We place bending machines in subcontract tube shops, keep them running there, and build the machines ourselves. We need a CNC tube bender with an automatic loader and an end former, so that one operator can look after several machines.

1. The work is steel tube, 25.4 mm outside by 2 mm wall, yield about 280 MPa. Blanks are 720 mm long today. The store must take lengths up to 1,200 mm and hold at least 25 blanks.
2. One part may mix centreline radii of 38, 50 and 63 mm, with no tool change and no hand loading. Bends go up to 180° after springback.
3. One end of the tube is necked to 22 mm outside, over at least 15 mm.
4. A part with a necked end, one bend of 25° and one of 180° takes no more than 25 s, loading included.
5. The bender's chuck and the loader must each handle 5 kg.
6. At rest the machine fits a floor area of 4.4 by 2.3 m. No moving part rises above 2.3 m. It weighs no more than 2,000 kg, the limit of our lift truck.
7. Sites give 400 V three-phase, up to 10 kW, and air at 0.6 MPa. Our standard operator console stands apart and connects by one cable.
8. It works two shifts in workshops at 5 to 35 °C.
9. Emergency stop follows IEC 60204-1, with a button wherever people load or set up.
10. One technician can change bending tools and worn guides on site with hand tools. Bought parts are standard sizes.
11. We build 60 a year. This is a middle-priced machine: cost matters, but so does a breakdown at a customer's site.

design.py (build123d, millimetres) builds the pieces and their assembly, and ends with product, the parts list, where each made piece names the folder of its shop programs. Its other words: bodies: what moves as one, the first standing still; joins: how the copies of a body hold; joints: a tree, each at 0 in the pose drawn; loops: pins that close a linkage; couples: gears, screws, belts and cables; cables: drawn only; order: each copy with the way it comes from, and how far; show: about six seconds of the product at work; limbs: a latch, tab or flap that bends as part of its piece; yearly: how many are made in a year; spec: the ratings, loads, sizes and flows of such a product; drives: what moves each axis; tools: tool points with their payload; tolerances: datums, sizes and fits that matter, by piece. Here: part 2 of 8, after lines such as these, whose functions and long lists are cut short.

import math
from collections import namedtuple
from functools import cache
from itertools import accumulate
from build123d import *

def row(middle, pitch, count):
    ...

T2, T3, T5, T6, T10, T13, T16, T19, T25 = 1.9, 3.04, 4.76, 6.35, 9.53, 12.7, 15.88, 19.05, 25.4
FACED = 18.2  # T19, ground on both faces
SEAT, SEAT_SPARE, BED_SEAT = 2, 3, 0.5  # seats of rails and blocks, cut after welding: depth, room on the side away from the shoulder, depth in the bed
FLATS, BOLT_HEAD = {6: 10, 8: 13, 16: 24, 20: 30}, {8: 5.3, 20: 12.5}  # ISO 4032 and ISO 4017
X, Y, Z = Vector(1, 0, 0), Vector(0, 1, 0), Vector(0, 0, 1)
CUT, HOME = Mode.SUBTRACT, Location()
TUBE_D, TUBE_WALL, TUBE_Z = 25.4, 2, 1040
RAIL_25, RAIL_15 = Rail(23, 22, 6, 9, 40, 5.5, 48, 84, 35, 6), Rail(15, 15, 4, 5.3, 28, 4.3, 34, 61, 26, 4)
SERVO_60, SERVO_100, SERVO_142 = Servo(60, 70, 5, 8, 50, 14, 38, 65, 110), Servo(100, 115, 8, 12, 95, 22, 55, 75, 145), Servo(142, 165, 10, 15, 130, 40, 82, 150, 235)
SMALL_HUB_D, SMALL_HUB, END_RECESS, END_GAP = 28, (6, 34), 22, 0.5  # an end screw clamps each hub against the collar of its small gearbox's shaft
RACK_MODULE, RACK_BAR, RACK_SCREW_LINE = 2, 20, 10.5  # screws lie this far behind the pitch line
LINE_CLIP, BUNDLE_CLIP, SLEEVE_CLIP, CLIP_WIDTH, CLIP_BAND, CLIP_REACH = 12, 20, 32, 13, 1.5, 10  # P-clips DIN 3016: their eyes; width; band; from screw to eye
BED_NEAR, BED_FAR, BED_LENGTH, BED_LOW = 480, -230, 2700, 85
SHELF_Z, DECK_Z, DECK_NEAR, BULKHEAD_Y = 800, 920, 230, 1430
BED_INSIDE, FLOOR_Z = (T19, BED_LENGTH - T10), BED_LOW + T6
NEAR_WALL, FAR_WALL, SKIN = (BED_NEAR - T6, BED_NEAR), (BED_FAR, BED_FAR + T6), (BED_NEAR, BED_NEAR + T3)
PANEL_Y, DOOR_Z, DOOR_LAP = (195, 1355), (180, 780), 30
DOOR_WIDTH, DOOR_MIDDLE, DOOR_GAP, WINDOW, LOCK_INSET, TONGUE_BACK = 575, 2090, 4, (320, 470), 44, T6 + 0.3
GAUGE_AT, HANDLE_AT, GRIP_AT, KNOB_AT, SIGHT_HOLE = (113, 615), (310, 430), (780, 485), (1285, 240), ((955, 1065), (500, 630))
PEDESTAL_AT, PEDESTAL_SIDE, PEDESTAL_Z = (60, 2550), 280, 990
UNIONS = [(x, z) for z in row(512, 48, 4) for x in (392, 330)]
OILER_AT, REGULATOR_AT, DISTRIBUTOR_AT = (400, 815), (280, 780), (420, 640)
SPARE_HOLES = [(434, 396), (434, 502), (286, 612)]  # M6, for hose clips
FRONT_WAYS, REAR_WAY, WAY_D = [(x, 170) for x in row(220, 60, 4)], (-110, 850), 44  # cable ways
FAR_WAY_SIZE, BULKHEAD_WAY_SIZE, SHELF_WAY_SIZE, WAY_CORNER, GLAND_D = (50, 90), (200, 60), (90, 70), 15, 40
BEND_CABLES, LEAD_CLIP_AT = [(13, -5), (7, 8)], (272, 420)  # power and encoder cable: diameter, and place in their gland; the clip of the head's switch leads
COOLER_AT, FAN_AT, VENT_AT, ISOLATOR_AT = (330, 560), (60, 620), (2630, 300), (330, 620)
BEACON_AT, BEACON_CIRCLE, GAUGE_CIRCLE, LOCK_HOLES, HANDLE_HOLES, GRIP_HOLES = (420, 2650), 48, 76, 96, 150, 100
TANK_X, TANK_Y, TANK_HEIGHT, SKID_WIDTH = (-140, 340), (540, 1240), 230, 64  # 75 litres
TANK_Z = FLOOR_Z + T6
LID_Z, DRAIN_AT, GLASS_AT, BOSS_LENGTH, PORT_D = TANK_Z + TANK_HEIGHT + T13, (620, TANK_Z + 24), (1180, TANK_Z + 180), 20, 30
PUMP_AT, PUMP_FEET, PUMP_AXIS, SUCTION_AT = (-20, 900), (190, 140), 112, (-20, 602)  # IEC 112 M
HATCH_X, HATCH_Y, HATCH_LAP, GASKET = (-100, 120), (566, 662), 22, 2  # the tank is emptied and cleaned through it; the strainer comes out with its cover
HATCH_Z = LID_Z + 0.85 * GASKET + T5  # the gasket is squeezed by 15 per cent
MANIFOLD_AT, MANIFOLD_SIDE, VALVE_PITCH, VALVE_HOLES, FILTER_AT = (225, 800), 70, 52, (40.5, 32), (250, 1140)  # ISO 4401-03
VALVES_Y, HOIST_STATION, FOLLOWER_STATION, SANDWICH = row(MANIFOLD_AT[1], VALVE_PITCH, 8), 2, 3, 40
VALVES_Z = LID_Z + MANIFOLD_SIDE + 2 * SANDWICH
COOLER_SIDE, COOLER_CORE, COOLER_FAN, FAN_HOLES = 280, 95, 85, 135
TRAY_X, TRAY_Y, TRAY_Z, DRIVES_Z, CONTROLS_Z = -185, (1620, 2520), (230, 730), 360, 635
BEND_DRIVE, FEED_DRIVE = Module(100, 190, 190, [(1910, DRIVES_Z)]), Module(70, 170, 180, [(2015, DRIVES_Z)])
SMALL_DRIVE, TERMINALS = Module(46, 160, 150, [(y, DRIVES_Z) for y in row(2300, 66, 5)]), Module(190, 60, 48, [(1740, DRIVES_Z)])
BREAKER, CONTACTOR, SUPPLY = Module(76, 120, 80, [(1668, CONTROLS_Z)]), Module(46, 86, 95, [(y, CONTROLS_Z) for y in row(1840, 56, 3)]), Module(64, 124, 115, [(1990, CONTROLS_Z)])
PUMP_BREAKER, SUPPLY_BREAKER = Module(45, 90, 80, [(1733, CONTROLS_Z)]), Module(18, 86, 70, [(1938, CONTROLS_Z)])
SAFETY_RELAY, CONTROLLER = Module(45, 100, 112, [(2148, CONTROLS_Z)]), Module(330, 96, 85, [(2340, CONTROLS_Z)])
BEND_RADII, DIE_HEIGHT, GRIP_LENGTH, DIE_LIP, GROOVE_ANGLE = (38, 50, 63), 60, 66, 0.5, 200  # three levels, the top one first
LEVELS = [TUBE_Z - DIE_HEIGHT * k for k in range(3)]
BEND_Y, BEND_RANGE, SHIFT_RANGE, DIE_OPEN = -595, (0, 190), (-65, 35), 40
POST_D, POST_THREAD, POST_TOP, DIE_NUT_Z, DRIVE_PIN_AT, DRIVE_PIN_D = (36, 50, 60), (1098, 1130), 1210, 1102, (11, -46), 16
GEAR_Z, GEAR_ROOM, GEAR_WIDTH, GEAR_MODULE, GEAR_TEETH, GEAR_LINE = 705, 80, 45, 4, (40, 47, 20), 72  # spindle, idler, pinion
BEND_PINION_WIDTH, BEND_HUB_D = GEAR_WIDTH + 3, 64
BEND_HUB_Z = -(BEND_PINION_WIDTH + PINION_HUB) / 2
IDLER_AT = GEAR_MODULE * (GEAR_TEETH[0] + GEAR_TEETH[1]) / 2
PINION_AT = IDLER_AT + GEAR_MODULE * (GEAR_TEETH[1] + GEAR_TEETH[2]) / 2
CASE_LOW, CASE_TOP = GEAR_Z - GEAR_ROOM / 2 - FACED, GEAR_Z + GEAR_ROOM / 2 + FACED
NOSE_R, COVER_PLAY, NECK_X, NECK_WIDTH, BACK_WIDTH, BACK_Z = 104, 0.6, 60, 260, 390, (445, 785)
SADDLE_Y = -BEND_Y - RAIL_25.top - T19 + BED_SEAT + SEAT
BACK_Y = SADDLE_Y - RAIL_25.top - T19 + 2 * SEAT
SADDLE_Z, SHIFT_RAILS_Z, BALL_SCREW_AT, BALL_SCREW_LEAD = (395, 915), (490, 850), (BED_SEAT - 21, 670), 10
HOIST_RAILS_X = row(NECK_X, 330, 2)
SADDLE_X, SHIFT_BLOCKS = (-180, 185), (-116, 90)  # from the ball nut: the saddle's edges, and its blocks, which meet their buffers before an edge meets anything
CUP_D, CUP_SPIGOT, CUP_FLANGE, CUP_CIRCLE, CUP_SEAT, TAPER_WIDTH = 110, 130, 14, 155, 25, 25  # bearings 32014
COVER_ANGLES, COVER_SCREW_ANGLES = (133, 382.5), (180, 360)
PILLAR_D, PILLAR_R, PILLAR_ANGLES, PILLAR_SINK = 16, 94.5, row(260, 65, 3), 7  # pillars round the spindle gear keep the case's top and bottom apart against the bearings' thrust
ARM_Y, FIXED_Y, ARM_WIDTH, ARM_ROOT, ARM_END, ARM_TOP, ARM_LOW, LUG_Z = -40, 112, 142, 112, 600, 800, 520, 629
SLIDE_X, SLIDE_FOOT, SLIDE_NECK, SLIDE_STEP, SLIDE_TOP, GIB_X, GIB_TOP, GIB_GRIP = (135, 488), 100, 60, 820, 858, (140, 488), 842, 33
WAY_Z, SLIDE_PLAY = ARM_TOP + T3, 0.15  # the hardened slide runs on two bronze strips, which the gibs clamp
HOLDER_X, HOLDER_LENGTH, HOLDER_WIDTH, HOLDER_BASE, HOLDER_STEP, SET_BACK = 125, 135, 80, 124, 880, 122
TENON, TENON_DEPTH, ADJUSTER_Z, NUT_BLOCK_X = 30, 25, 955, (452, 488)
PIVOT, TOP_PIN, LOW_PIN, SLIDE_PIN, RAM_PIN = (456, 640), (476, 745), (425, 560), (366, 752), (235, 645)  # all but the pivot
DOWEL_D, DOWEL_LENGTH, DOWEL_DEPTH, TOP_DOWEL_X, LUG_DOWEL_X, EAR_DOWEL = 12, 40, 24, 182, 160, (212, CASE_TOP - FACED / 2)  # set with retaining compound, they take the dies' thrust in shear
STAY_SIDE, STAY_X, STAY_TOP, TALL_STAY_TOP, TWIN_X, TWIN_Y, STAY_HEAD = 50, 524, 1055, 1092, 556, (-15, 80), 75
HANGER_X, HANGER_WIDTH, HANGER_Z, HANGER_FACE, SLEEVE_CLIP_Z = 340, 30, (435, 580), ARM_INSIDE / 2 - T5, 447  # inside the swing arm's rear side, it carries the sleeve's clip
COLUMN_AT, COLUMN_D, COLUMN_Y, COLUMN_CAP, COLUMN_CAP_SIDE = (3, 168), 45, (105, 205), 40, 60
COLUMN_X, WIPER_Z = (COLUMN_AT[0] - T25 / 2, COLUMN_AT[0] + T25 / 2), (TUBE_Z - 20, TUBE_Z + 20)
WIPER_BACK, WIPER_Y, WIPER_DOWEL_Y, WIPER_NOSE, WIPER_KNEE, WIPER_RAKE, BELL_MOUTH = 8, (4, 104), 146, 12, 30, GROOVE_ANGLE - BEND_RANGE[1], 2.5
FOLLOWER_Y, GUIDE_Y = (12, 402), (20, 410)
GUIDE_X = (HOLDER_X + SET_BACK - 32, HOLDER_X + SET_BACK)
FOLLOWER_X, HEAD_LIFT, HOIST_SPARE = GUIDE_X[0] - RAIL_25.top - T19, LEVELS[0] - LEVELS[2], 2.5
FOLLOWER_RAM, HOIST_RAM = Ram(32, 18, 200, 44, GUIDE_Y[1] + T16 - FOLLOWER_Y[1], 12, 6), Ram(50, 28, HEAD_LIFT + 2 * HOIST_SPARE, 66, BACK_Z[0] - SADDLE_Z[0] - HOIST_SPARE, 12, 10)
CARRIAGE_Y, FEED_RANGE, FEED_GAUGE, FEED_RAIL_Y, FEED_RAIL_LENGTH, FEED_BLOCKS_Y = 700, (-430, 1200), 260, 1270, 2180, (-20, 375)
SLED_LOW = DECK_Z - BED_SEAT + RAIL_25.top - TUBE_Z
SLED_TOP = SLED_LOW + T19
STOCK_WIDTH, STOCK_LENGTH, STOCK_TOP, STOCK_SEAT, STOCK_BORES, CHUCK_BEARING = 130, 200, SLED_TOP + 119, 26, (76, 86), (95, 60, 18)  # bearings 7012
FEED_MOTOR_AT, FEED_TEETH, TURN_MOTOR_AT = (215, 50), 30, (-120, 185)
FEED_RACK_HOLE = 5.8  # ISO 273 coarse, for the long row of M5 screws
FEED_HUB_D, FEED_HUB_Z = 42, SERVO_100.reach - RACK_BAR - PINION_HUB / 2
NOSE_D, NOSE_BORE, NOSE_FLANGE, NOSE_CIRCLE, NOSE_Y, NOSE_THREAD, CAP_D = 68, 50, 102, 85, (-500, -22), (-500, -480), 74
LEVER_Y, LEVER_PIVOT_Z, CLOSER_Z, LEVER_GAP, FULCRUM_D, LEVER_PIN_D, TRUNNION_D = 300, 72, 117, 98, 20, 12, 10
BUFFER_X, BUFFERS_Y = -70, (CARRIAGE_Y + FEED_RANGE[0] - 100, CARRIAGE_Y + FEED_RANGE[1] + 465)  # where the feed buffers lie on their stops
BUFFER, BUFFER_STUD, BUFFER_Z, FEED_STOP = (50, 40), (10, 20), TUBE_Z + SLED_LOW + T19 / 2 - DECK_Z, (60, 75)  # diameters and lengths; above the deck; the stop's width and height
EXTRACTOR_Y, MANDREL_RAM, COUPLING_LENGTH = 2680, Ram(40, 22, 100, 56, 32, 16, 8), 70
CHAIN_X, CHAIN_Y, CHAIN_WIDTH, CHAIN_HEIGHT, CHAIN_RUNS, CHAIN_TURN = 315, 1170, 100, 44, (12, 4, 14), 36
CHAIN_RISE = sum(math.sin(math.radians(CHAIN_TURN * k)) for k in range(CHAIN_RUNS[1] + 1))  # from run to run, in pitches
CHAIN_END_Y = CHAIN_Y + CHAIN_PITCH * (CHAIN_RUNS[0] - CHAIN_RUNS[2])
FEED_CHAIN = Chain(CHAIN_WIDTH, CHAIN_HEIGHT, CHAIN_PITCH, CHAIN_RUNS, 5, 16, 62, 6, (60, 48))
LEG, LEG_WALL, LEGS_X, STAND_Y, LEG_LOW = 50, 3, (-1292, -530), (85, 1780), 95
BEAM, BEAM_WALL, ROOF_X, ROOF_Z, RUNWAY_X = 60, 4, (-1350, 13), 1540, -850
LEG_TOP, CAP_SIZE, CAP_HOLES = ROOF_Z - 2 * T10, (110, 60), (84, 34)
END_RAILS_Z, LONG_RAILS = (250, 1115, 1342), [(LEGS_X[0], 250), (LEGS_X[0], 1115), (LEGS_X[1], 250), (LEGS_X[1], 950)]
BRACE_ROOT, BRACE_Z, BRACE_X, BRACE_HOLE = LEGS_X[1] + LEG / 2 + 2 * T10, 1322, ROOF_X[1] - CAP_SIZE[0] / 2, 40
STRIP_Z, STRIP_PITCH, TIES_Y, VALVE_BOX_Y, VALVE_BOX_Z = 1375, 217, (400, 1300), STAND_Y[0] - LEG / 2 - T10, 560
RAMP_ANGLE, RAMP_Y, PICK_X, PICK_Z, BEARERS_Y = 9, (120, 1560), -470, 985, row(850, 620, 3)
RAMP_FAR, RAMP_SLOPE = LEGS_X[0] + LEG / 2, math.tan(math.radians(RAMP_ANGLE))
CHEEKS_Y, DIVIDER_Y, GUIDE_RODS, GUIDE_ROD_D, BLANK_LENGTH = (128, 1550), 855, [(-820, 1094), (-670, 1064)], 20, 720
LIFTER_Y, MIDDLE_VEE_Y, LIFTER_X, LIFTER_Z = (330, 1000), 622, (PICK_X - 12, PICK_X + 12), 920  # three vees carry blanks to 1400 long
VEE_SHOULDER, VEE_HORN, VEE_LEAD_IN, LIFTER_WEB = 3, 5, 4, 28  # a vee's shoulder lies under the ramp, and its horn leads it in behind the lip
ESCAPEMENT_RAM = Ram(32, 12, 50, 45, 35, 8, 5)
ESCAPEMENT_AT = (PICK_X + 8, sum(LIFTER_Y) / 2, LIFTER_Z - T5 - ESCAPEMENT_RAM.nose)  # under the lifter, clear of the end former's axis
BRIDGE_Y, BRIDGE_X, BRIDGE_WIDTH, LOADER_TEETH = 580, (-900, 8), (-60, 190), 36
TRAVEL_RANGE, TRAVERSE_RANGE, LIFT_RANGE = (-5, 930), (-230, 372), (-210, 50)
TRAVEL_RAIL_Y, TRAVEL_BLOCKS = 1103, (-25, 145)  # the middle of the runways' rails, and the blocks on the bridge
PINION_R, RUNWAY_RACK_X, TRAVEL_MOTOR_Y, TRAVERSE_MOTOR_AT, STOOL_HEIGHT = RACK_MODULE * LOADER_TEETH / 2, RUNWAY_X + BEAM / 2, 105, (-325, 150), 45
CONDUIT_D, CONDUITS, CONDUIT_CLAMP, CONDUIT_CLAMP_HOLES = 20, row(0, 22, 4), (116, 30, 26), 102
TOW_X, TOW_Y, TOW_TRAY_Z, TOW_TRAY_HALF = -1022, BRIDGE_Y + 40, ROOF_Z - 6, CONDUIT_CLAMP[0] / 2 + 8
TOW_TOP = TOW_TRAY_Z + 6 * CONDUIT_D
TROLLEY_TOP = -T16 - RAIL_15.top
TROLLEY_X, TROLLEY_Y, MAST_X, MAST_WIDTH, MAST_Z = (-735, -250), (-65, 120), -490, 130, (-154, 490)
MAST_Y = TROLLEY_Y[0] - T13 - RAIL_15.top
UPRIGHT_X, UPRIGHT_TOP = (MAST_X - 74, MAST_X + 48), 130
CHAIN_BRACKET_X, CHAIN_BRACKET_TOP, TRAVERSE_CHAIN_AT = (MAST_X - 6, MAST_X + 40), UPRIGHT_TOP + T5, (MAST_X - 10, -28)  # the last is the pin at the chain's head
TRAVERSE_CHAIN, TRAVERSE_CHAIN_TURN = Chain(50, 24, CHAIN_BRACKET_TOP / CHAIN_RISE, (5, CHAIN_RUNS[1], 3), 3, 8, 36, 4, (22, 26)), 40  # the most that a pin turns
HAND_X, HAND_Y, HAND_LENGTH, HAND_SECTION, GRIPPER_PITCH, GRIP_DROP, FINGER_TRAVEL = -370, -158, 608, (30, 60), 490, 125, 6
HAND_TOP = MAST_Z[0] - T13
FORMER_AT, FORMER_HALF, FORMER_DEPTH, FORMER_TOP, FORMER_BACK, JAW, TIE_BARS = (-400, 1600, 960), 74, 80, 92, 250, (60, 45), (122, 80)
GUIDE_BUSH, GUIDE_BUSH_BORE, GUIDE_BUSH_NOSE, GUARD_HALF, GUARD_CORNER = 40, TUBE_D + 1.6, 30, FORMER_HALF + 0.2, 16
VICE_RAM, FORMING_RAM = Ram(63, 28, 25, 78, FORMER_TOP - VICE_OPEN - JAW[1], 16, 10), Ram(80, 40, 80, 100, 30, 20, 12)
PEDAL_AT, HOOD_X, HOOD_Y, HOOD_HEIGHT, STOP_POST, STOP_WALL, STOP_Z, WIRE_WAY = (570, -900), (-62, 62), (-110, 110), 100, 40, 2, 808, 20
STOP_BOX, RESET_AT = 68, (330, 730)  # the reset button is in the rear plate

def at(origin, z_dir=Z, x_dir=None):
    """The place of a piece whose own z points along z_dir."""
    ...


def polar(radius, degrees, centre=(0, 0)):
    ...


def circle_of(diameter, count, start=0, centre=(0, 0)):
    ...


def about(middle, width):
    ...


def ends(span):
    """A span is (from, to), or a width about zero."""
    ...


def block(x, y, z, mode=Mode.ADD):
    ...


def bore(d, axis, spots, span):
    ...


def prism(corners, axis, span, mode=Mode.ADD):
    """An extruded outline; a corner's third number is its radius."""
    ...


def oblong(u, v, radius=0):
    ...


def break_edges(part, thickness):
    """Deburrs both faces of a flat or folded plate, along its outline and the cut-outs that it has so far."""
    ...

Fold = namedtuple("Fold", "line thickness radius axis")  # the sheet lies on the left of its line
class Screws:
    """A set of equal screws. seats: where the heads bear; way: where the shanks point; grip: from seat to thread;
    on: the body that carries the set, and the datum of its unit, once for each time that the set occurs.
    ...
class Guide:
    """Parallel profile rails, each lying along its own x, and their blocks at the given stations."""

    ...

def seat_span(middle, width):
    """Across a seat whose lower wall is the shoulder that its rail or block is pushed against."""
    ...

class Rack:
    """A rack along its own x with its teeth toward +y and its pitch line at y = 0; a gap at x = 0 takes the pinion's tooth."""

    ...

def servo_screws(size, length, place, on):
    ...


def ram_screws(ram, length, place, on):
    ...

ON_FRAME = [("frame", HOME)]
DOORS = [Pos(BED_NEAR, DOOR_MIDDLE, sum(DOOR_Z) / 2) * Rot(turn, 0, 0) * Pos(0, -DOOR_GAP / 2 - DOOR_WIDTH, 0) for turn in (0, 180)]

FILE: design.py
ISOLATOR_SCREWS = Screws(5, 12, 4, Y, [(x, BED_INSIDE[1] - 4, ISOLATOR_AT[1]) for x in about(ISOLATOR_AT[0], 84)], ON_FRAME)
PANEL_SCREWS = Screws(5, 10, T3, -X, [(SKIN[1], y, z) for y in (PANEL_Y[0] + 14, PANEL_Y[1] - 14) for z in row(sum(DOOR_Z) / 2, 215, 3)], ON_FRAME, "Button screw")
OILER_SCREWS = Screws(6, 16, 4, Y, [(OILER_AT[0] + x, -4, OILER_AT[1] + z) for x, z, _ in oblong(116, 104)], ON_FRAME)
REGULATOR_SCREWS = Screws(5, 12, 4, Y, [(REGULATOR_AT[0] + x, -4, REGULATOR_AT[1] - 60) for x in ends(54)], ON_FRAME)
DISTRIBUTOR_SCREWS = Screws(5, 30, 16, Y, [(DISTRIBUTOR_AT[0], -16, DISTRIBUTOR_AT[1] + z) for z in ends(44)], ON_FRAME)
GAUGE_SCREWS = Screws(4, 10, 3, -X, [(BED_NEAR + 3, *spot) for spot in circle_of(GAUGE_CIRCLE, 3, 90, GAUGE_AT)], ON_FRAME, "Button screw")
BEACON_SCREWS = Screws(5, 12, 5, -Z, [(*spot, SHELF_Z + 5) for spot in circle_of(BEACON_CIRCLE, 3, 90, BEACON_AT)], ON_FRAME)
PULL_SCREWS = Screws(3, 8, 4, -X, [(SKIN[1] + 4, HANDLE_AT[0], z) for z in about(HANDLE_AT[1], HANDLE_HOLES)] + [(SKIN[1] + 4, y, GRIP_AT[1]) for y in about(GRIP_AT[0], GRIP_HOLES)], ON_FRAME, "Button screw")
ON_DOORS = list(zip(("front door", "rear door"), DOORS))
WINDOW_SCREWS = Screws(3, 6, 3, X, [(-3, y, z) for y in about(DOOR_WIDTH / 2, WINDOW[0] + 22) for z in row(0, WINDOW[1] / 2 - 20, 3)], ON_DOORS, "Button screw")
LOCK_SCREWS = Screws(3, 10, 6, -X, [(T3 + 6, DOOR_WIDTH - LOCK_INSET, z) for z in ends(LOCK_HOLES)], ON_DOORS, "Button screw")
TONGUE_SCREWS = Screws(5, 10, T3, X, [(-T3 - TONGUE_BACK, DOOR_WIDTH - LOCK_INSET, 0)], list(zip(("front tongue", "rear tongue"), DOORS)), "Button screw")

TUB = Fold([(TANK_X[0], TANK_Z + TANK_HEIGHT), (TANK_X[0], TANK_Z), (TANK_X[1], TANK_Z), (TANK_X[1], TANK_Z + TANK_HEIGHT)], T3, 4, Y)
TRAY = Fold([(FAR_WALL[1], TRAY_Y[1] + 40), (FAR_WALL[1], TRAY_Y[1]), (TRAY_X - T5, TRAY_Y[1]), (TRAY_X - T5, TRAY_Y[0]), (FAR_WALL[1], TRAY_Y[0]), (FAR_WALL[1], TRAY_Y[0] - 40)], T5, 6, Z)
TANK_SCREWS = Screws(6, 14, T6, -Z, [(x, y, TANK_Z) for x in row(sum(TANK_X) / 2, 200, 3) for y in (TANK_Y[0] - 17, TANK_Y[1] + 17)], ON_FRAME)
PUMP_SCREWS = Screws(10, 25, 12, -Z, [(PUMP_AT[0] + x, PUMP_AT[1] + y, LID_Z + 12) for x, y, _ in oblong(*PUMP_FEET)], ON_FRAME)
MANIFOLD_SCREWS = Screws(8, 80, MANIFOLD_SIDE, -Z, [(MANIFOLD_AT[0], y, LID_Z + MANIFOLD_SIDE) for y in about(MANIFOLD_AT[1], 440)], ON_FRAME)
VALVE_SCREWS = Screws(5, 130, 42 + 2 * SANDWICH, -Z, [(MANIFOLD_AT[0] + a, y + b, VALVES_Z + 42) for y in VALVES_Y for a, b, _ in oblong(*VALVE_HOLES)], ON_FRAME)
FILTER_SCREWS = Screws(8, 25, 12, -Z, [(x, FILTER_AT[1], LID_Z + 12) for x in about(FILTER_AT[0], 116)], ON_FRAME)
HATCH_SCREWS = Screws(6, 16, HATCH_Z - LID_Z, -Z, [(x, y, HATCH_Z) for x in row(sum(HATCH_X) / 2, 120, 3) for y in (HATCH_Y[0] - HATCH_LAP / 2, HATCH_Y[1] + HATCH_LAP / 2)], ON_FRAME)
COOLER_SCREWS = Screws(6, 12, 6, -X, [(FAR_WALL[1] + 6, COOLER_AT[0] + y, COOLER_AT[1] + z) for y, z, _ in oblong(COOLER_SIDE + 24, 200)], ON_FRAME)
FAN_SCREWS = Screws(5, 45, 38, Y, [(FAN_AT[0] + x, BED_INSIDE[1] - 38, FAN_AT[1] + z) for x, z, _ in oblong(FAN_HOLES, FAN_HOLES)], ON_FRAME)
TRAY_SCREWS = Screws(5, 10, T5, -X, [(FAR_WALL[1] + T5, y, z) for y in (TRAY_Y[0] - 30, TRAY_Y[1] + 30) for z in row(sum(TRAY_Z) / 2, 210, 3)], ON_FRAME)
MODULES = [BEND_DRIVE, FEED_DRIVE, SMALL_DRIVE, TERMINALS, BREAKER, PUMP_BREAKER, SUPPLY_BREAKER, CONTACTOR, SUPPLY, SAFETY_RELAY, CONTROLLER]
MODULE_SCREWS = Screws(4, 10, 4, -X, [(TRAY_X + 4, y, z) for m in MODULES for y, middle in m.spots for z in about(middle, m.height + 14)], ON_FRAME, "Button screw")

HEAD = Pos(-BEND_RADII[0], BEND_Y, 0)
ARMS = ARM, FIXED = HEAD * Pos(0, ARM_Y, 0), HEAD * Pos(0, FIXED_Y, 0)
HOLDERS = ARM * Pos(HOLDER_X, 0, 0), FIXED * Pos(HOLDER_X + SET_BACK, 0, 0)
ON_SADDLE, ON_HEAD, ON_ARM, ON_PRESSURE, ON_FOLLOWER = [("saddle", HEAD)], [("head", HEAD)], [("arm", ARM)], [("pressure slide", HEAD)], [("follower", HEAD)]
ON_ARMS, ON_SLIDES, ON_HOLDERS = list(zip(("arm", "head"), ARMS)), list(zip(("clamp slide", "pressure slide"), ARMS)), list(zip(("clamp slide", "pressure slide"), HOLDERS))
IDLER, PINION = polar(IDLER_AT, GEAR_LINE), polar(PINION_AT, GEAR_LINE)
CUPS = HEAD * at((0, 0, CASE_TOP)), HEAD * at((0, 0, CASE_LOW), -Z)
BEND_SERVO, SHIFT_SERVO = at((*PINION, CASE_LOW), Z, X), at((BED_FAR - T13, *BALL_SCREW_AT), X, -Z)
BEND_PINION = HEAD * Pos(*PINION, 0) * Rot(0, 0, GEAR_LINE + 180 / GEAR_TEETH[2])
BEND_HUB_SCREW = Screws(8, 12, 0, -Y, [(0, BEND_HUB_D / 2, BEND_HUB_Z)], [("bend pinion", BEND_PINION * Pos(0, 0, GEAR_Z))], "Set screw")
HOIST, FOLLOW = at((NECK_X, BACK_Y + T19 / 2, SADDLE_Z[0]), Z, -Y), at((FOLLOWER_X + T19 / 2, GUIDE_Y[1] + T16, LEVELS[1]), -Y)
CLAMP_WAY = Vector(LOW_PIN[0] - RAM_PIN[0], 0, LOW_PIN[1] - RAM_PIN[1]).normalized()
CLAMP_RAM = at((RAM_PIN[0], 0, RAM_PIN[1]), CLAMP_WAY, Y.cross(CLAMP_WAY))
NUT_X, SUPPORT_X = NECK_X - BEND_RADII[0], BED_FAR + 75
SUPPORT_SPAN = about(SUPPORT_X - BED_FAR + T13, 27.1)  # along the ball screw, from its servo's face
SHIFT_GUIDE = Guide(RAIL_25, 440, 60, [(-5, BED_SEAT, z) for z in SHIFT_RAILS_Z], X, -Y, [NUT_X + 5 + x for x in SHIFT_BLOCKS])
HOIST_GUIDE = Guide(RAIL_25, 470, 60, [(x, SADDLE_Y + SEAT, 675) for x in HOIST_RAILS_X], Z, -Y, (-185, 62))
FOLLOWER_GUIDE = Guide(RAIL_25, FOLLOWER_Y[1] - FOLLOWER_Y[0], 60, [(FOLLOWER_X + T19, sum(FOLLOWER_Y) / 2, z) for z in about(LEVELS[1], 126)], Y, X, (-153, -57))
SHIFT_RAIL_SCREWS, SHIFT_BLOCK_SCREWS = SHIFT_GUIDE.rail_screws(25, ON_FRAME, 45), SHIFT_GUIDE.block_screws(25, T19 - SEAT, [("saddle", HOME)])
HOIST_RAIL_SCREWS, HOIST_BLOCK_SCREWS = HOIST_GUIDE.rail_screws(25, ON_SADDLE), HOIST_GUIDE.block_screws(25, T19 - SEAT, ON_HEAD)
FOLLOWER_RAIL_SCREWS, FOLLOWER_BLOCK_SCREWS = FOLLOWER_GUIDE.rail_screws(25, ON_FOLLOWER), FOLLOWER_GUIDE.block_screws(30, 23, ON_PRESSURE)
SUPPORT_SCREWS = Screws(6, 45, 27, Y, [(SUPPORT_X, -27, z) for z in about(BALL_SCREW_AT[1], 54)], ON_FRAME)
SHIFT_BRACKET_SCREWS = Screws(8, 25, T13, X, [(BED_FAR - T13, T19 / 2, z) for z in about(BALL_SCREW_AT[1], 96)], ON_FRAME)
SHIFT_SERVO_SCREWS, BEND_SERVO_SCREWS = servo_screws(SERVO_60, 20, SHIFT_SERVO, ON_FRAME), servo_screws(SERVO_142, 30, BEND_SERVO, ON_HEAD)
BALL_NUT_SCREWS = Screws(6, 25, T19 - SEAT, Y, [(x, SADDLE_Y, z) for x in about(NECK_X, 36) for z in about(BALL_SCREW_AT[1], 36)], ON_SADDLE)
HOIST_SCREWS, FOLLOW_SCREWS = ram_screws(HOIST_RAM, 30, HOIST, ON_SADDLE), ram_screws(FOLLOWER_RAM, 25, FOLLOW, ON_PRESSURE)
TOP_CUP_SCREWS = Screws(8, 20, 5.5, -Z, [(*spot, CASE_TOP + 5.5) for spot in circle_of(CUP_CIRCLE, 6, 30)], ON_HEAD)
LOW_CUP_SCREWS = Screws(8, 20, 5.5, Z, [(*spot, CASE_LOW - 5.5) for spot in circle_of(CUP_CIRCLE, 6, 30)], ON_HEAD)
CASE_SIDES, CASE_SCREWS_Y = about(NECK_X, NECK_WIDTH - T19), row(275, 85, 5)
CASE_DOWELS = [(x, sum(CASE_SCREWS_Y[:2]) / 2) for x in CASE_SIDES]  # one reamed hole through each side takes a dowel of both plates, and so lines their bores up
CASE_TOP_SCREWS = Screws(8, 25, FACED - 9, -Z, [(x, y, CASE_TOP - 9) for x in CASE_SIDES for y in CASE_SCREWS_Y], ON_HEAD)
CASE_LOW_SCREWS = Screws(8, 25, FACED - 9, Z, [(x, y, CASE_LOW + 9) for x in CASE_SIDES for y in CASE_SCREWS_Y], ON_HEAD)
PILLARS = [polar(PILLAR_R, angle) for angle in PILLAR_ANGLES]
PILLAR_TOP_SCREWS = Screws(6, 25, FACED - PILLAR_SINK, -Z, [(*spot, CASE_TOP - PILLAR_SINK) for spot in PILLARS], ON_HEAD)
PILLAR_LOW_SCREWS = Screws(6, 25, FACED - PILLAR_SINK, Z, [(*spot, CASE_LOW + PILLAR_SINK) for spot in PILLARS], ON_HEAD)
KNEE_SCREWS = Screws(10, 30, T13, Z, [(x, BACK_Y - 70, CASE_LOW - T13) for x in row(NECK_X, 45, 3)], ON_HEAD)
SEAT_SPOTS = [spot for spot in circle_of(102, 8, 22.5) if math.dist(spot, DRIVE_PIN_AT) > DRIVE_PIN_D]
SEAT_SCREWS = Screws(12, 90, 74, -Z, [(x, y - ARM_Y, ARM_TOP + 74) for x, y in SEAT_SPOTS], ON_ARM)
AXLE_SCREWS = Screws(6, 16, 6, -Z, [(*spot, CASE_TOP + 6) for spot in circle_of(52, 2, 0, IDLER)], ON_HEAD)
GEAR_NIPPLE = Screws(6, 6, 0, -Z, [(*polar(IDLER_AT + GEAR_MODULE * GEAR_TEETH[1] / 2, GEAR_LINE), CASE_TOP)], ON_HEAD, "Grease nipple")  # over the pinion's mesh: gears and spindle bearings run in grease
COVER_SCREWS = [Screws(5, 10, T2, -Vector(*polar(1, a)), [(*polar(NOSE_R + T2, a), z) for z in about(GEAR_Z, GEAR_ROOM + FACED)], ON_HEAD, "Button screw") for a in COVER_SCREW_ANGLES]
ARM_EDGES = ends(ARM_WIDTH - T19)
ARM_DOWELS = [*[ARM * at((x, y, z), way) for x, z, way in ((TOP_DOWEL_X, ARM_TOP - 1, Z), (LUG_DOWEL_X, LUG_Z - T19, -Z)) for y in ARM_EDGES],
              *[FIXED * at((EAR_DOWEL[0], side * ARM_WIDTH / 2, EAR_DOWEL[1]), Y * side) for side in (-1, 1)],
              *[HEAD * at((*spot, z), way) for z, way in ((CASE_TOP, Z), (CASE_LOW, -Z)) for spot in CASE_DOWELS], HEAD * Pos(COLUMN_AT[0], WIPER_DOWEL_Y, TUBE_Z)]
GIBS = [arm * Pos(sum(GIB_X) / 2, 0, 0) * Rot(0, 0, turn) for arm in ARMS for turn in (0, 180)]
GIB_SEATS = [(x, y, ARM_TOP + GIB_GRIP) for x in row(sum(GIB_X) / 2, 44, 8) for y in ARM_EDGES]
GIB_NOSE_SCREWS, GIB_SCREWS = Screws(8, 45, GIB_GRIP, -Z, GIB_SEATS[:2], ON_ARMS), Screws(8, 65, GIB_GRIP + FACED, -Z, GIB_SEATS[2:], ON_ARMS)
GIB_NIPPLES = [Screws(6, 6, 0, Y * -side, [(x, side * ARM_WIDTH / 2, (WAY_Z + SLIDE_STEP) / 2) for x in about(sum(GIB_X) / 2, 176)], ON_ARMS, "Grease nipple") for side in (-1, 1)]
ARM_TOP_SCREWS = Screws(10, 35, FACED, -Z, [(ARM_ROOT + 16, y, ARM_TOP) for y in ARM_EDGES], ON_ARM)
ARM_LUG_SCREWS = Screws(10, 35, T19, Z, [(x, y, LUG_Z - T19) for x in about(LUG_DOWEL_X, 42) for y in ARM_EDGES], ON_ARM)
PIVOT_SCREWS = Screws(5, 12, 5, Y, [(x, -ARM_WIDTH / 2 - 5, z) for pin in (PIVOT, RAM_PIN) for x, z in circle_of(42, 2, 0, pin)], ON_ARM, "Button screw")
FIXED_PIVOT_SCREWS = Screws(5, 12, 5, -Y, [(s.X, -s.Y, s.Z) for s in PIVOT_SCREWS.seats], [("head", FIXED)], "Button screw")
FORK_SCREWS = Screws(12, 55, 45 - T3, -Z, [(x, y, ARM_TOP + 45) for x in about(SLIDE_PIN[0], 36) for y in ends(26)], ON_SLIDES)
TRACK_SCREWS = Screws(8, 20, T13 - 8.5, -Z, [(x, y, SLIDE_TOP + T13 - 8.5) for x in row(235, 80, 3) for y in ends(36)], ON_SLIDES)
NUT_BLOCK_SCREWS = Screws(12, 40, 22, -Z, [(x, y, SLIDE_TOP + 22) for x in (414, 438) for y in ends(32)], ON_SLIDES)
KEEPER_SCREWS = Screws(8, 35, HOLDER_STEP - SLIDE_TOP, -Z, [(x, y, HOLDER_STEP) for x in row(HOLDER_LENGTH / 2, 42, 3) for y in ends(103)], ON_HOLDERS)
ADJUSTERS = [Screws(20, length, 0, X, [(HOLDER_LENGTH + BOLT_HEAD[20], 0, ADJUSTER_Z)], [on], "Hex bolt") for length, on in zip((220, 100), ON_HOLDERS)]  # the head bears on the holder
TENON_SCREWS = Screws(8, 40, (HOLDER_WIDTH - TENON) / 2, Y, [(13, -HOLDER_WIDTH / 2, z) for level in LEVELS for z in about(level, 30)], ON_HOLDERS)
STAY_SCREWS = Screws(10, 35, T19, -Z, [(x, y, ARM_TOP + T19) for x in about(STAY_X + 2, 38) for y in ends(84)], ON_ARM)
TWIN_SCREWS = Screws(10, 35, T19, -Z, [(510, y, ARM_TOP + T19) for y in row(0, 42, 3)], [("head", FIXED)])
TWIN_PLUGS = Screws(6, 12, 0, -X, [(ARM_END, y, ARM_TOP + T19 / 2) for y in ends(76)], [("head", FIXED)], "Button screw")  # in the threads for a tube rest
ARM_COVER_SCREWS = Screws(5, 20, 7, Y, [(x, -ARM_WIDTH / 2 - 7, z) for x, z, _ in oblong((162, 410), (690, 756))], ON_ARM)
WIPER_SCREWS = Screws(6, 20, 11, X, [(WIPER_BACK - 11, y, TUBE_Z) for y in (84, 97)], ON_HEAD)
WIPER_ARM_SCREWS = Screws(12, 45, 27, -Z, [(COLUMN_AT[0], y, WIPER_Z[0] + 27) for y in (124, 192)], ON_HEAD)
COLUMN_SCREWS = Screws(12, 35, T19, -Z, [(x, y, CASE_TOP + T19) for x, y in ((-30, 150), (-30, 250), (34, 222), (34, 250))], ON_HEAD)
PRESSURE_DIE_SCREWS = Screws(8, 30, T19, -X, [(FOLLOWER_X + T19, y, z) for y in (35, 175) for z in row(LEVELS[1], 40, 3)], ON_FOLLOWER, "Button screw")
GUIDE_TENON_SCREWS = Screws(8, 35, 23, X, [(GUIDE_X[1] - 23, FIXED_Y, z) for z in row(LEVELS[1], 30, 3)], ON_PRESSURE)
FOLLOW_BRACKET_SCREWS = Screws(10, 35, T16, -Y, [(sum(GUIDE_X) / 2, GUIDE_Y[1] + T16, z) for z in row(LEVELS[1], 34, 3)], ON_PRESSURE)

CARRIAGE = Pos(0, CARRIAGE_Y, TUBE_Z)
CHUCK = CARRIAGE * at((0, 0, 0), Y)
THRUST = CHUCK * Pos(0, 0, LEVER_Y)
ON_CARRIAGE, ON_CHUCK = [("carriage", CARRIAGE)], [("chuck", CHUCK)]
FEED_GUIDE = Guide(RAIL_25, FEED_RAIL_LENGTH, 120, [(x, FEED_RAIL_Y, DECK_Z - BED_SEAT) for x in ends(FEED_GAUGE)], Y, Z, [CARRIAGE_Y + y - FEED_RAIL_Y for y in FEED_BLOCKS_Y])
FEED_RACK = Rack(FEED_RANGE[1] + 40, 40 - FEED_RANGE[0], 12, at((FEED_MOTOR_AT[0] - RACK_MODULE * FEED_TEETH / 2, CARRIAGE_Y + FEED_MOTOR_AT[1], DECK_Z - BED_SEAT + RACK_BAR / 2), Z, -Y), hole_d=FEED_RACK_HOLE)
FEED_SERVO, TURN_SERVO = at((*FEED_MOTOR_AT, SLED_TOP), -Z, Y), at((*TURN_MOTOR_AT, 0), Y, Z)
FEED_PINION = CARRIAGE * at((*FEED_MOTOR_AT, SLED_TOP), -Z, -X)
FEED_HUB_SCREW = Screws(6, 10, 0, -Y, [(0, FEED_HUB_D / 2, FEED_HUB_Z)], [("feed pinion", FEED_PINION)], "Set screw")
CLOSER = CARRIAGE * at((0, 0, CLOSER_Z), Y, Z)
EXTRACTOR = at((0, EXTRACTOR_Y, TUBE_Z), -Y, Z)
MANDREL_RAM_SCREWS = ram_screws(MANDREL_RAM, 25, EXTRACTOR, ON_FRAME)
FEED_RAIL_SCREWS, FEED_BLOCK_SCREWS, FEED_RACK_SCREWS = FEED_GUIDE.rail_screws(25, ON_FRAME), FEED_GUIDE.block_screws(25, T19, [("carriage", HOME)]), FEED_RACK.screws(30, 1, ON_FRAME)
FEED_STOPS, FEED_STOP_HOLES = [Pos(BUFFER_X, y, DECK_Z) * Rot(0, 0, turn) for y, turn in zip(BUFFERS_Y, (0, 180))], [(x, -T25 / 2) for x in ends(34)]
BUFFER_SCREWS = Screws(12, 90, FEED_STOP[1], -Z, [(place * Pos(*spot, FEED_STOP[1])).position for place in FEED_STOPS for spot in FEED_STOP_HOLES], ON_FRAME)
STOCK_SCREWS = Screws(10, 35, T19, Z, [(x, y, SLED_LOW) for x in ends(104) for y in about(STOCK_LENGTH / 2, 110)], ON_CARRIAGE)
STOCK_DOWELS, STOCK_DOWEL_D = [(-52, 70), (52, 130)], 10  # reamed through carriage plate and headstock together, clamped with the bore on the tube line
TURN_BRACKET_SCREWS = Screws(8, 35, T19 + T6, Z, [(x, TURN_MOTOR_AT[1] + T19 / 2, SLED_LOW - T6) for x in about(TURN_MOTOR_AT[0], 56)], ON_CARRIAGE, "Hex bolt")
FEED_SERVO_SCREWS, TURN_SERVO_SCREWS = servo_screws(SERVO_100, 25, FEED_SERVO, ON_CARRIAGE), servo_screws(SERVO_60, 20, TURN_SERVO, ON_CARRIAGE)
NOSE_SCREWS = Screws(6, 25, 12, Z, [(*spot, NOSE_Y[1] - 12) for spot in circle_of(NOSE_CIRCLE, 6, 30)], ON_CHUCK)
CAP_LOCK = Screws(6, 10, 0, -X, [(CAP_D / 2, 0, sum(NOSE_THREAD) / 2)], ON_CHUCK, "Set screw")  # tight in the nose's keyway, it turns the cap both ways

COLLET_KEY = Screws(8, 16, 0, -X, [(CAP_D / 2 - 0.8, 0, NOSE_THREAD[0] - 12)], ON_CHUCK, "Dog screw")  # set with thread lock; its point turns the collet by the solid guide
COLLET_JAWS = [f"collet jaw {k + 1}" for k in range(4)]
CLOSER_BAR_SCREWS = Screws(8, 30, 22, -Z, [(0, y, STOCK_TOP + 22) for y in row(STOCK_LENGTH / 2, 36, 4)], ON_CARRIAGE)
ANCHOR_SCREW = Screws(6, 10, 0, -Z, [(0, 0, CLOSER_Z + LEVER_PIN_D / 2 + 10)], ON_CARRIAGE, "Set screw")  # it locks the collet cylinder's pin, which is pushed in by hand
EXTRACTOR_SCREWS = Screws(10, 25, T13, -Z, [(x, y, PEDESTAL_Z + T13) for x in ends(48) for y in (EXTRACTOR_Y - 112, EXTRACTOR_Y - 62)], ON_FRAME)


def chain_holes(chain):
    return [(x, -chain.holes[1]) for x in ends(chain.holes[0])]


def chain_screws(chain, length, place, on):
    return Screws(chain.screw, length, chain.cheek, -Z, [(place * Pos(*spot, chain.cheek - chain.height / 2)).position for spot in chain_holes(chain)], on, "Button screw")


def chain_turns(chain, run):
    """The angle at each pin of a drag chain whose head has run toward its bend: the bend rolls along at half that speed, and closes a little between one link and the next."""
    start, bend = chain.runs[0] + run / 2 / chain.pitch, chain.runs[1] + 1
    for _ in range(500):
        turns = [180 / bend * max(0, min(k + 1, start + bend) - max(k, start)) for k in range(sum(chain.runs))]
        along, rise = map(sum, zip(*[polar(1, heading) for heading in accumulate(turns)]))
        if abs(rise - CHAIN_RISE) < 1e-6:
            break
        start, bend = start + (chain.runs[0] - chain.runs[2] + run / chain.pitch - along) / 2, bend * CHAIN_RISE / rise
    return [round(turn, 6) for turn in turns]


def chain_links(chain, foot):
    places = [foot]
    for turn in chain_turns(chain, 0)[1:]:
        places.append(places[-1] * Pos(0, chain.pitch, 0) * Rot(turn, 0, 0))
    return places


CHAIN_LINKS = chain_links(FEED_CHAIN, Pos(CHAIN_X, CHAIN_Y, SHELF_Z + CHAIN_HEIGHT / 2))
CHAIN_HEAD = Pos(CHAIN_X, CHAIN_END_Y, TUBE_Z + SLED_TOP + CHAIN_HEIGHT / 2)
CHAIN_FOOT_SCREWS, CHAIN_HEAD_SCREWS = chain_screws(FEED_CHAIN, 12, CHAIN_LINKS[0], ON_FRAME), chain_screws(FEED_CHAIN, 12, CARRIAGE.inverse() * CHAIN_HEAD, ON_CARRIAGE)


def ramp(x):
    """The height of the magazine ramp's underside."""
    return PICK_Z + (PICK_X - x) * RAMP_SLOPE


RAMP_SKIN = T3 / math.cos(math.radians(RAMP_ANGLE))
RAMP_LIP, BLANK_Z = PICK_X + TUBE_D / 2 + T3, PICK_Z + RAMP_SKIN * (1 + TUBE_D / 2 / T3)
VEE_Z = BLANK_Z - TUBE_D / 2 * math.hypot(1, 0.5)
VEE = [(LIFTER_X[0], VEE_Z + VEE_SHOULDER), (PICK_X - 2 * VEE_SHOULDER, VEE_Z + VEE_SHOULDER), (PICK_X, VEE_Z), (PICK_X + 2 * VEE_HORN, VEE_Z + VEE_HORN), (LIFTER_X[1], VEE_Z + VEE_HORN - VEE_LEAD_IN)]
RAMP = Fold([(RAMP_FAR + 5, ramp(RAMP_FAR + 5)), (RAMP_LIP, ramp(RAMP_LIP)), (RAMP_LIP, PICK_Z + 24)], T3, 4, Y)
LIFTER = Fold([(LIFTER_Y[0], VEE_Z + VEE_HORN), (LIFTER_Y[0], LIFTER_Z - T5), (LIFTER_Y[1], LIFTER_Z - T5), (LIFTER_Y[1], VEE_Z + VEE_HORN)], T5, 6, X)
ESCAPEMENT_BRACKET = Fold([(ESCAPEMENT_AT[0] - 30, ESCAPEMENT_AT[2]), (BED_FAR - T6, ESCAPEMENT_AT[2]), (BED_FAR - T6, 760)], T6, 8, Y)
TIE = Fold([(LEGS_X[1] - 15, 250 + LEG / 2), (BED_FAR, 250 + LEG / 2), (BED_FAR, 370)], T6, 8, Y)
STOOL = Fold([(TRAVEL_MOTOR_Y + y, z) for y, z in ((-85, 0), (-44, 0), (-44, STOOL_HEIGHT - T6), (44, STOOL_HEIGHT - T6), (44, 0), (85, 0))], T6, 8, X)
CABLE_TRAY = Fold([(TOW_X + side * TOW_TRAY_HALF, TOW_TRAY_Z + z) for side, z in ((-1, 36), (-1, -T3), (1, -T3), (1, 36))], T3, 4, Y)
TOW_ARM = Fold([(TOW_X - CONDUIT_CLAMP[0] / 2, TOW_TOP - T5), (BRIDGE_X[0], TOW_TOP - T5), (BRIDGE_X[0], ROOF_Z - RAIL_15.top), (BRIDGE_X[0] + 52, ROOF_Z - RAIL_15.top)], T5, 6, Y)
CONDUIT_CLAMPS = [("frame", Pos(TOW_X, TOW_Y + sum(TRAVEL_RANGE) / 2, TOW_TRAY_Z)), ("bridge", Pos(TOW_X, TOW_Y, TOW_TOP))]
HOOD = Fold([(HOOD_X[1], T13), (HOOD_X[1], HOOD_HEIGHT), (HOOD_X[0], HOOD_HEIGHT), (HOOD_X[0], T13)], T3, 4, Y)
GUARD = Fold([(side * x, z) for side in (-1, 1) for x, z in ((GUARD_HALF - GUARD_CORNER, FORMER_HALF), (GUARD_HALF, FORMER_HALF - GUARD_CORNER), (GUARD_HALF, 0.5 - FORMER_HALF))[::side]], T2, 2.5, Y)
STAND_MIDDLE, STAND_LENGTH = sum(STAND_Y) / 2, STAND_Y[1] - STAND_Y[0]
CAPS = [Pos(x, y, ROOF_Z - T10) for x in (*LEGS_X, BRACE_X) for y in STAND_Y] + [at((BRACE_ROOT - T10, y, BRACE_Z), -X, Z) for y in STAND_Y]
BRIDGE, FORMER, PEDAL = Pos(0, BRIDGE_Y, ROOF_Z - RAIL_15.top), Pos(FORMER_AT), Pos(*PEDAL_AT, 0)
ON_BRIDGE, ON_TROLLEY, ON_MAST, ON_FORMER = [("bridge", BRIDGE)], [("trolley", BRIDGE)], [("mast", BRIDGE)], [("frame", FORMER)]
ESCAPEMENT, VICE, FORMING = at(ESCAPEMENT_AT), at((0, FORMER_DEPTH / 2, FORMER_TOP), -Z, Y), at((0, FORMER_BACK + T19, 0), -Y)
MOTOR_FACES = [((RUNWAY_RACK_X + PINION_R, TRAVEL_MOTOR_Y, STOOL_HEIGHT), -Z), ((*TRAVERSE_MOTOR_AT, 0), -Z), ((MAST_X + 8, TROLLEY_Y[0], 60), -Y)]
LOADER_SERVOS = [at(spot, way, socket) for (spot, way), socket in zip(MOTOR_FACES, (Y, Y, Z))]
LOADER_PINIONS = [BRIDGE * at(spot, way, mesh) for (spot, way), mesh in zip(MOTOR_FACES, (-X, -Y, X))]
END_SCREWS = Screws(5, 10, END_GAP, -Z, [(0, 0, SMALL_HUB[1])], list(zip(("turn pulley", "travel pinion", "traverse pinion", "lift pinion"), (CARRIAGE * TURN_SERVO, *LOADER_PINIONS))), "End screw")
RUNWAYS_X = (RUNWAY_X - 14, ROOF_X[1] - BEAM / 2)
TRAVEL_GUIDE = Guide(RAIL_15, 1240, 120, [(x, TRAVEL_RAIL_Y, ROOF_Z) for x in RUNWAYS_X], Y, -Z, [BRIDGE_Y + y - TRAVEL_RAIL_Y for y in TRAVEL_BLOCKS])
TRAVERSE_GUIDE = Guide(RAIL_15, 800, 60, [(-432, y, -T16) for y in (10, 70)], X, -Z, (-113, -28))
LIFT_GUIDE = Guide(RAIL_15, 520, 120, [(MAST_X - 50, MAST_Y, 128)], Z, Y, (-133, -33))
TRAVEL_RACK = Rack(TRAVEL_RANGE[1] + 30, 40, 11, at((RUNWAY_RACK_X, BRIDGE_Y + TRAVEL_MOTOR_Y, ROOF_Z - RACK_BAR / 2), Z, -Y), 4)
TRAVERSE_RACK = Rack(TRAVERSE_RANGE[1] + 25, 25 - TRAVERSE_RANGE[0], 7, Pos(TRAVERSE_MOTOR_AT[0], TRAVERSE_MOTOR_AT[1] - PINION_R, TROLLEY_TOP + RACK_BAR / 2))
LIFT_RACK = Rack(LIFT_RANGE[1] + 40, 40 - LIFT_RANGE[0], 4, at((MAST_X + 8 + PINION_R, MAST_Y + RACK_BAR / 2, 60), -Y, Z))
GRIPPERS = [BRIDGE * Pos(HAND_X, y, HAND_TOP - HAND_SECTION[1] - GRIP_DROP) for y in about(HAND_Y - 22, GRIPPER_PITCH)]
FINGERS = [place * Rot(0, 0, turn) for place in GRIPPERS for turn in (0, 180)]
FINGER_BODIES = [f"{hand} {side} finger" for hand in ("front", "rear") for side in ("near", "far")]
CAP_SCREWS = Screws(8, 18, T10, Z, [(x, y, -T10) for x, y, _ in oblong(*CAP_HOLES)], [("frame", place) for place in CAPS])
TIE_SCREWS = Screws(6, 14, T6, X, [(BED_FAR - T6, y, 345) for middle in TIES_Y for y in row(middle, 25, 3)], ON_FRAME)
ESCAPEMENT_BRACKET_SCREWS = Screws(6, 14, T6, X, [(BED_FAR - T6, y, z) for y in about(ESCAPEMENT_AT[1], 60) for z in (780, 830)], ON_FRAME)
ESCAPEMENT_SCREWS = ram_screws(ESCAPEMENT_RAM, 20, ESCAPEMENT, ON_FRAME)
ROD_SCREWS = [Screws(8, 20, T5, way, [(x, y - way.Y * T5 / 2, z) for x, z in GUIDE_RODS], ON_FRAME) for y, way in zip(CHEEKS_Y, (Y, -Y))]
DIVIDER_SCREWS = Screws(6, 10, 0, -Z, [(x, DIVIDER_Y + T5 + 15, z + GUIDE_ROD_D / 2 + 10) for x, z in GUIDE_RODS], ON_FRAME, "Set screw")
VALVE_BOX_SCREWS = Screws(6, 12, 4, Y, [(LEGS_X[0], VALVE_BOX_Y - 4, z) for z in about(VALVE_BOX_Z, 300)], ON_FRAME)
TRAVEL_RAIL_SCREWS, TRAVEL_BLOCK_SCREWS, TRAVEL_RACK_SCREWS = TRAVEL_GUIDE.rail_screws(16, ON_FRAME, 30), TRAVEL_GUIDE.block_screws(20, T16, [("bridge", HOME)]), TRAVEL_RACK.screws(25, -1, ON_FRAME)
TRAVERSE_RAIL_SCREWS, TRAVERSE_BLOCK_SCREWS, TRAVERSE_RACK_SCREWS = TRAVERSE_GUIDE.rail_screws(20, ON_BRIDGE, 35), TRAVERSE_GUIDE.block_screws(18, T13, ON_TROLLEY), TRAVERSE_RACK.screws(30, 1, ON_TROLLEY)
LIFT_RAIL_SCREWS, LIFT_BLOCK_SCREWS, LIFT_RACK_SCREWS = LIFT_GUIDE.rail_screws(20, ON_MAST, 35), LIFT_GUIDE.block_screws(18, T13, ON_TROLLEY), LIFT_RACK.screws(30, -1, ON_MAST)
LOADER_SERVO_SCREWS = [servo_screws(SERVO_60, length, place, on) for length, place, on in zip((14, 20, 20), LOADER_SERVOS, (ON_BRIDGE, ON_BRIDGE, ON_TROLLEY))]
STOOL_SCREWS = Screws(5, 20, T6, -Z, [(x, y, T6) for x in about(RUNWAY_RACK_X + PINION_R, 40) for y in about(TRAVEL_MOTOR_Y, 146)], ON_BRIDGE)
TOW_ARM_SCREWS = Screws(5, 20, T16, Z, [(BRIDGE_X[0] + 38, y, ROOF_Z - RAIL_15.top - T16) for y in about(TOW_Y, 36)], [("bridge", HOME)])
CONDUIT_SCREWS = Screws(5, 30, CONDUIT_CLAMP[2], -Z, [(x, 0, CONDUIT_CLAMP[2]) for x in ends(CONDUIT_CLAMP_HOLES)], CONDUIT_CLAMPS)
UPRIGHT_SCREWS = Screws(6, 30, T13, Y, [(x, TROLLEY_Y[0] - T13, TROLLEY_TOP - T13 / 2) for x in row(MAST_X, 24, 3)], ON_TROLLEY)
MAST_FOOT_SCREWS = Screws(6, 30, T13, Z, [(x, MAST_Y - T13 / 2, HAND_TOP) for x in row(MAST_X, 45, 3)], ON_MAST)
HAND_SCREWS = Screws(6, 25, T13, -Z, [(HAND_X, y, MAST_Z[0]) for y in about(MAST_Y - 25, 70)], ON_MAST)
GRIPPER_SCREWS = Screws(6, 20, 8, Z, [(0, y, GRIP_DROP - 8) for y in ends(56)], [("mast", place) for place in GRIPPERS])
FINGER_SCREWS = Screws(4, 12, 7, -X, [(36, 0, z) for z in (46, 56)], list(zip(FINGER_BODIES, FINGERS)))
FORMER_BASE_SCREWS = Screws(12, 30, T13, Z, [(x, y, -FORMER_HALF - T13) for x in ends(110) for y in about(FORMER_DEPTH / 2, 44)], ON_FORMER)
LOW_JAW_SCREWS = Screws(16, 30, 12, Z, [(0, FORMER_DEPTH / 2, -JAW[1] - 12)], ON_FORMER)
FRONT_TIE_SCREWS = Screws(12, 110, FORMER_DEPTH + T13, Y, [(x, -T13, z) for x, z, _ in oblong(*TIE_BARS)], ON_FORMER)
REAR_TIE_SCREWS = Screws(12, 35, T19, -Y, [(x, FORMER_BACK + T19, z) for x, z, _ in oblong(*TIE_BARS)], ON_FORMER)
VICE_SCREWS, FORMING_SCREWS = ram_screws(VICE_RAM, 30, VICE, ON_FORMER), ram_screws(FORMING_RAM, 30, FORMING, ON_FORMER)
GUARD_SCREWS = [Screws(5, 12, T2 + GUARD_HALF - FORMER_HALF, X * -side, [(side * (GUARD_HALF + T2), FORMER_BACK + T19 / 2, z) for z in ends(36)], ON_FORMER, "Button screw") for side in (-1, 1)]
# Stop buttons: on the pedal stand, and at the magazine and the end former, those two
STOPS = [PEDAL, *[Pos(*spot, END_RAILS_Z[1] - STOP_Z) for spot in ((LEGS_X[0] - (LEG + STOP_BOX) / 2, 745), (LEGS_X[1] - 130, STAND_Y[1] + (LEG + STOP_BOX) / 2))]]
STOP_BOX_SCREWS = Screws(4, 8, 3, -Z, [(x, y, STOP_Z + 3) for x, y, _ in oblong(40, 54)[::2]], [("frame", place) for place in STOPS], "Button screw")
PEDAL_SCREWS = Screws(5, 10, 4, -Z, [(x, -125, T13 + 4) for x in ends(82)], [("frame", PEDAL)], "Button screw")

TRAVERSE_HEAD = Pos(*TRAVERSE_CHAIN_AT, CHAIN_BRACKET_TOP + TRAVERSE_CHAIN.height / 2) * Rot(0, 0, 90)
TRAVERSE_FOOT = TRAVERSE_HEAD * Pos(0, TRAVERSE_CHAIN.pitch * (TRAVERSE_CHAIN.runs[2] - TRAVERSE_CHAIN.runs[0]), -CHAIN_BRACKET_TOP)
TRAVERSE_LINKS = chain_links(TRAVERSE_CHAIN, BRIDGE * TRAVERSE_FOOT)
TRAVERSE_FOOT_SCREWS, TRAVERSE_HEAD_SCREWS = chain_screws(TRAVERSE_CHAIN, 10, TRAVERSE_FOOT, ON_BRIDGE), chain_screws(TRAVERSE_CHAIN, 8, TRAVERSE_HEAD, ON_TROLLEY)
CHAIN_BRACKET_SCREWS = Screws(5, 14, T5, -Z, [(x, TROLLEY_Y[0] - T13 / 2, CHAIN_BRACKET_TOP) for x in about(sum(CHAIN_BRACKET_X) / 2, 26)], ON_TROLLEY)


class Clip:
    """A P-clip and its screw. mouth: of the tapped hole; out: that face's normal; side: from the screw to the eye, whose lines run along its own y.
    over_edge: turned over, so that the eye lies beside the plate."""

    def __init__(self, d, mouth, out, side, on, over_edge=False):
        (self.body, datum), place = on[0], at(mouth, out, side)
        self.screw = Screws(5, 10, CLIP_BAND, -out, [Vector(mouth) + out * CLIP_BAND], on, "Button screw")
        self.place = datum * (place * Pos(0, 0, CLIP_BAND) * Rot(180, 0, 0) if over_edge else place)
        self.eye = self.place * Pos(d / 2 + CLIP_REACH, 0, d / 2 + CLIP_BAND)


# Clips that hold the ends of the service loops
LEAD_CLIP = Clip(LINE_CLIP, (LEAD_CLIP_AT[0], 0, LEAD_CLIP_AT[1]), -Y, X, ON_FRAME)
ARM_CLIP = Clip(SLEEVE_CLIP, (HANGER_X, HANGER_FACE, SLEEVE_CLIP_Z), -Y, -X, ON_ARM)
BRIDGE_CLIP = Clip(BUNDLE_CLIP, (MAST_X + 75, 105, 0), Z, -Y, ON_BRIDGE)
UPRIGHT_CLIP = Clip(LINE_CLIP, (UPRIGHT_X[1] - 8, TROLLEY_Y[0], 15), Y, X, ON_TROLLEY, over_edge=True)
TROLLEY_CLIP = Clip(LINE_CLIP, (MAST_X + 80, 85, TROLLEY_TOP - T13), -Z, -X, ON_TROLLEY)
MAST_CLIP = Clip(LINE_CLIP, (MAST_X + 68, MAST_Y + 16, HAND_TOP), -Z, X, ON_MAST)
LINE_CLIPS = [LEAD_CLIP, UPRIGHT_CLIP, TROLLEY_CLIP, MAST_CLIP]


def cable_ways(size, axis, spots, span):
    for u, v in spots:
        prism(oblong(about(u, size[0]), about(v, size[1]), WAY_CORNER), axis, span, CUT)


def edging(size):
    with BuildPart() as part:
        for grow, span, mode in ((0, (-T6, 0), Mode.ADD), (5, (0, 2), Mode.ADD), (-2, (-T6, 2), CUT)):  # the strip's second lip is left off
            prism(oblong(size[0] + 2 * grow, size[1] + 2 * grow, WAY_CORNER + grow), Z, span, mode)
    return part.part

def make_front_plate():
    with BuildPart() as part:
        block((BED_FAR, BED_NEAR), (0, T19), (BED_LOW, DECK_Z))
        break_edges(part, T19)
        bore(16, Y, UNIONS, (0, T19))
        bore(6, Y, SPARE_HOLES, (0, T19))
        bore(GLAND_D + 0.6, Y, FRONT_WAYS[:3], (0, T19))
        bore(WAY_D, Y, FRONT_WAYS[3], (0, T19))
        for z in SHIFT_RAILS_Z:
            block((BED_FAR, BED_FAR + SHIFT_GUIDE.length + 20), (0, BED_SEAT), seat_span(z, RAIL_25.width), CUT)
        for pattern in (SHIFT_RAIL_SCREWS, SHIFT_GUIDE.buffer_screws, SUPPORT_SCREWS, OILER_SCREWS, REGULATOR_SCREWS, DISTRIBUTOR_SCREWS, LEAD_CLIP.screw):
            pattern.tap(T19)
        SHIFT_BRACKET_SCREWS.tap()
    return part.part
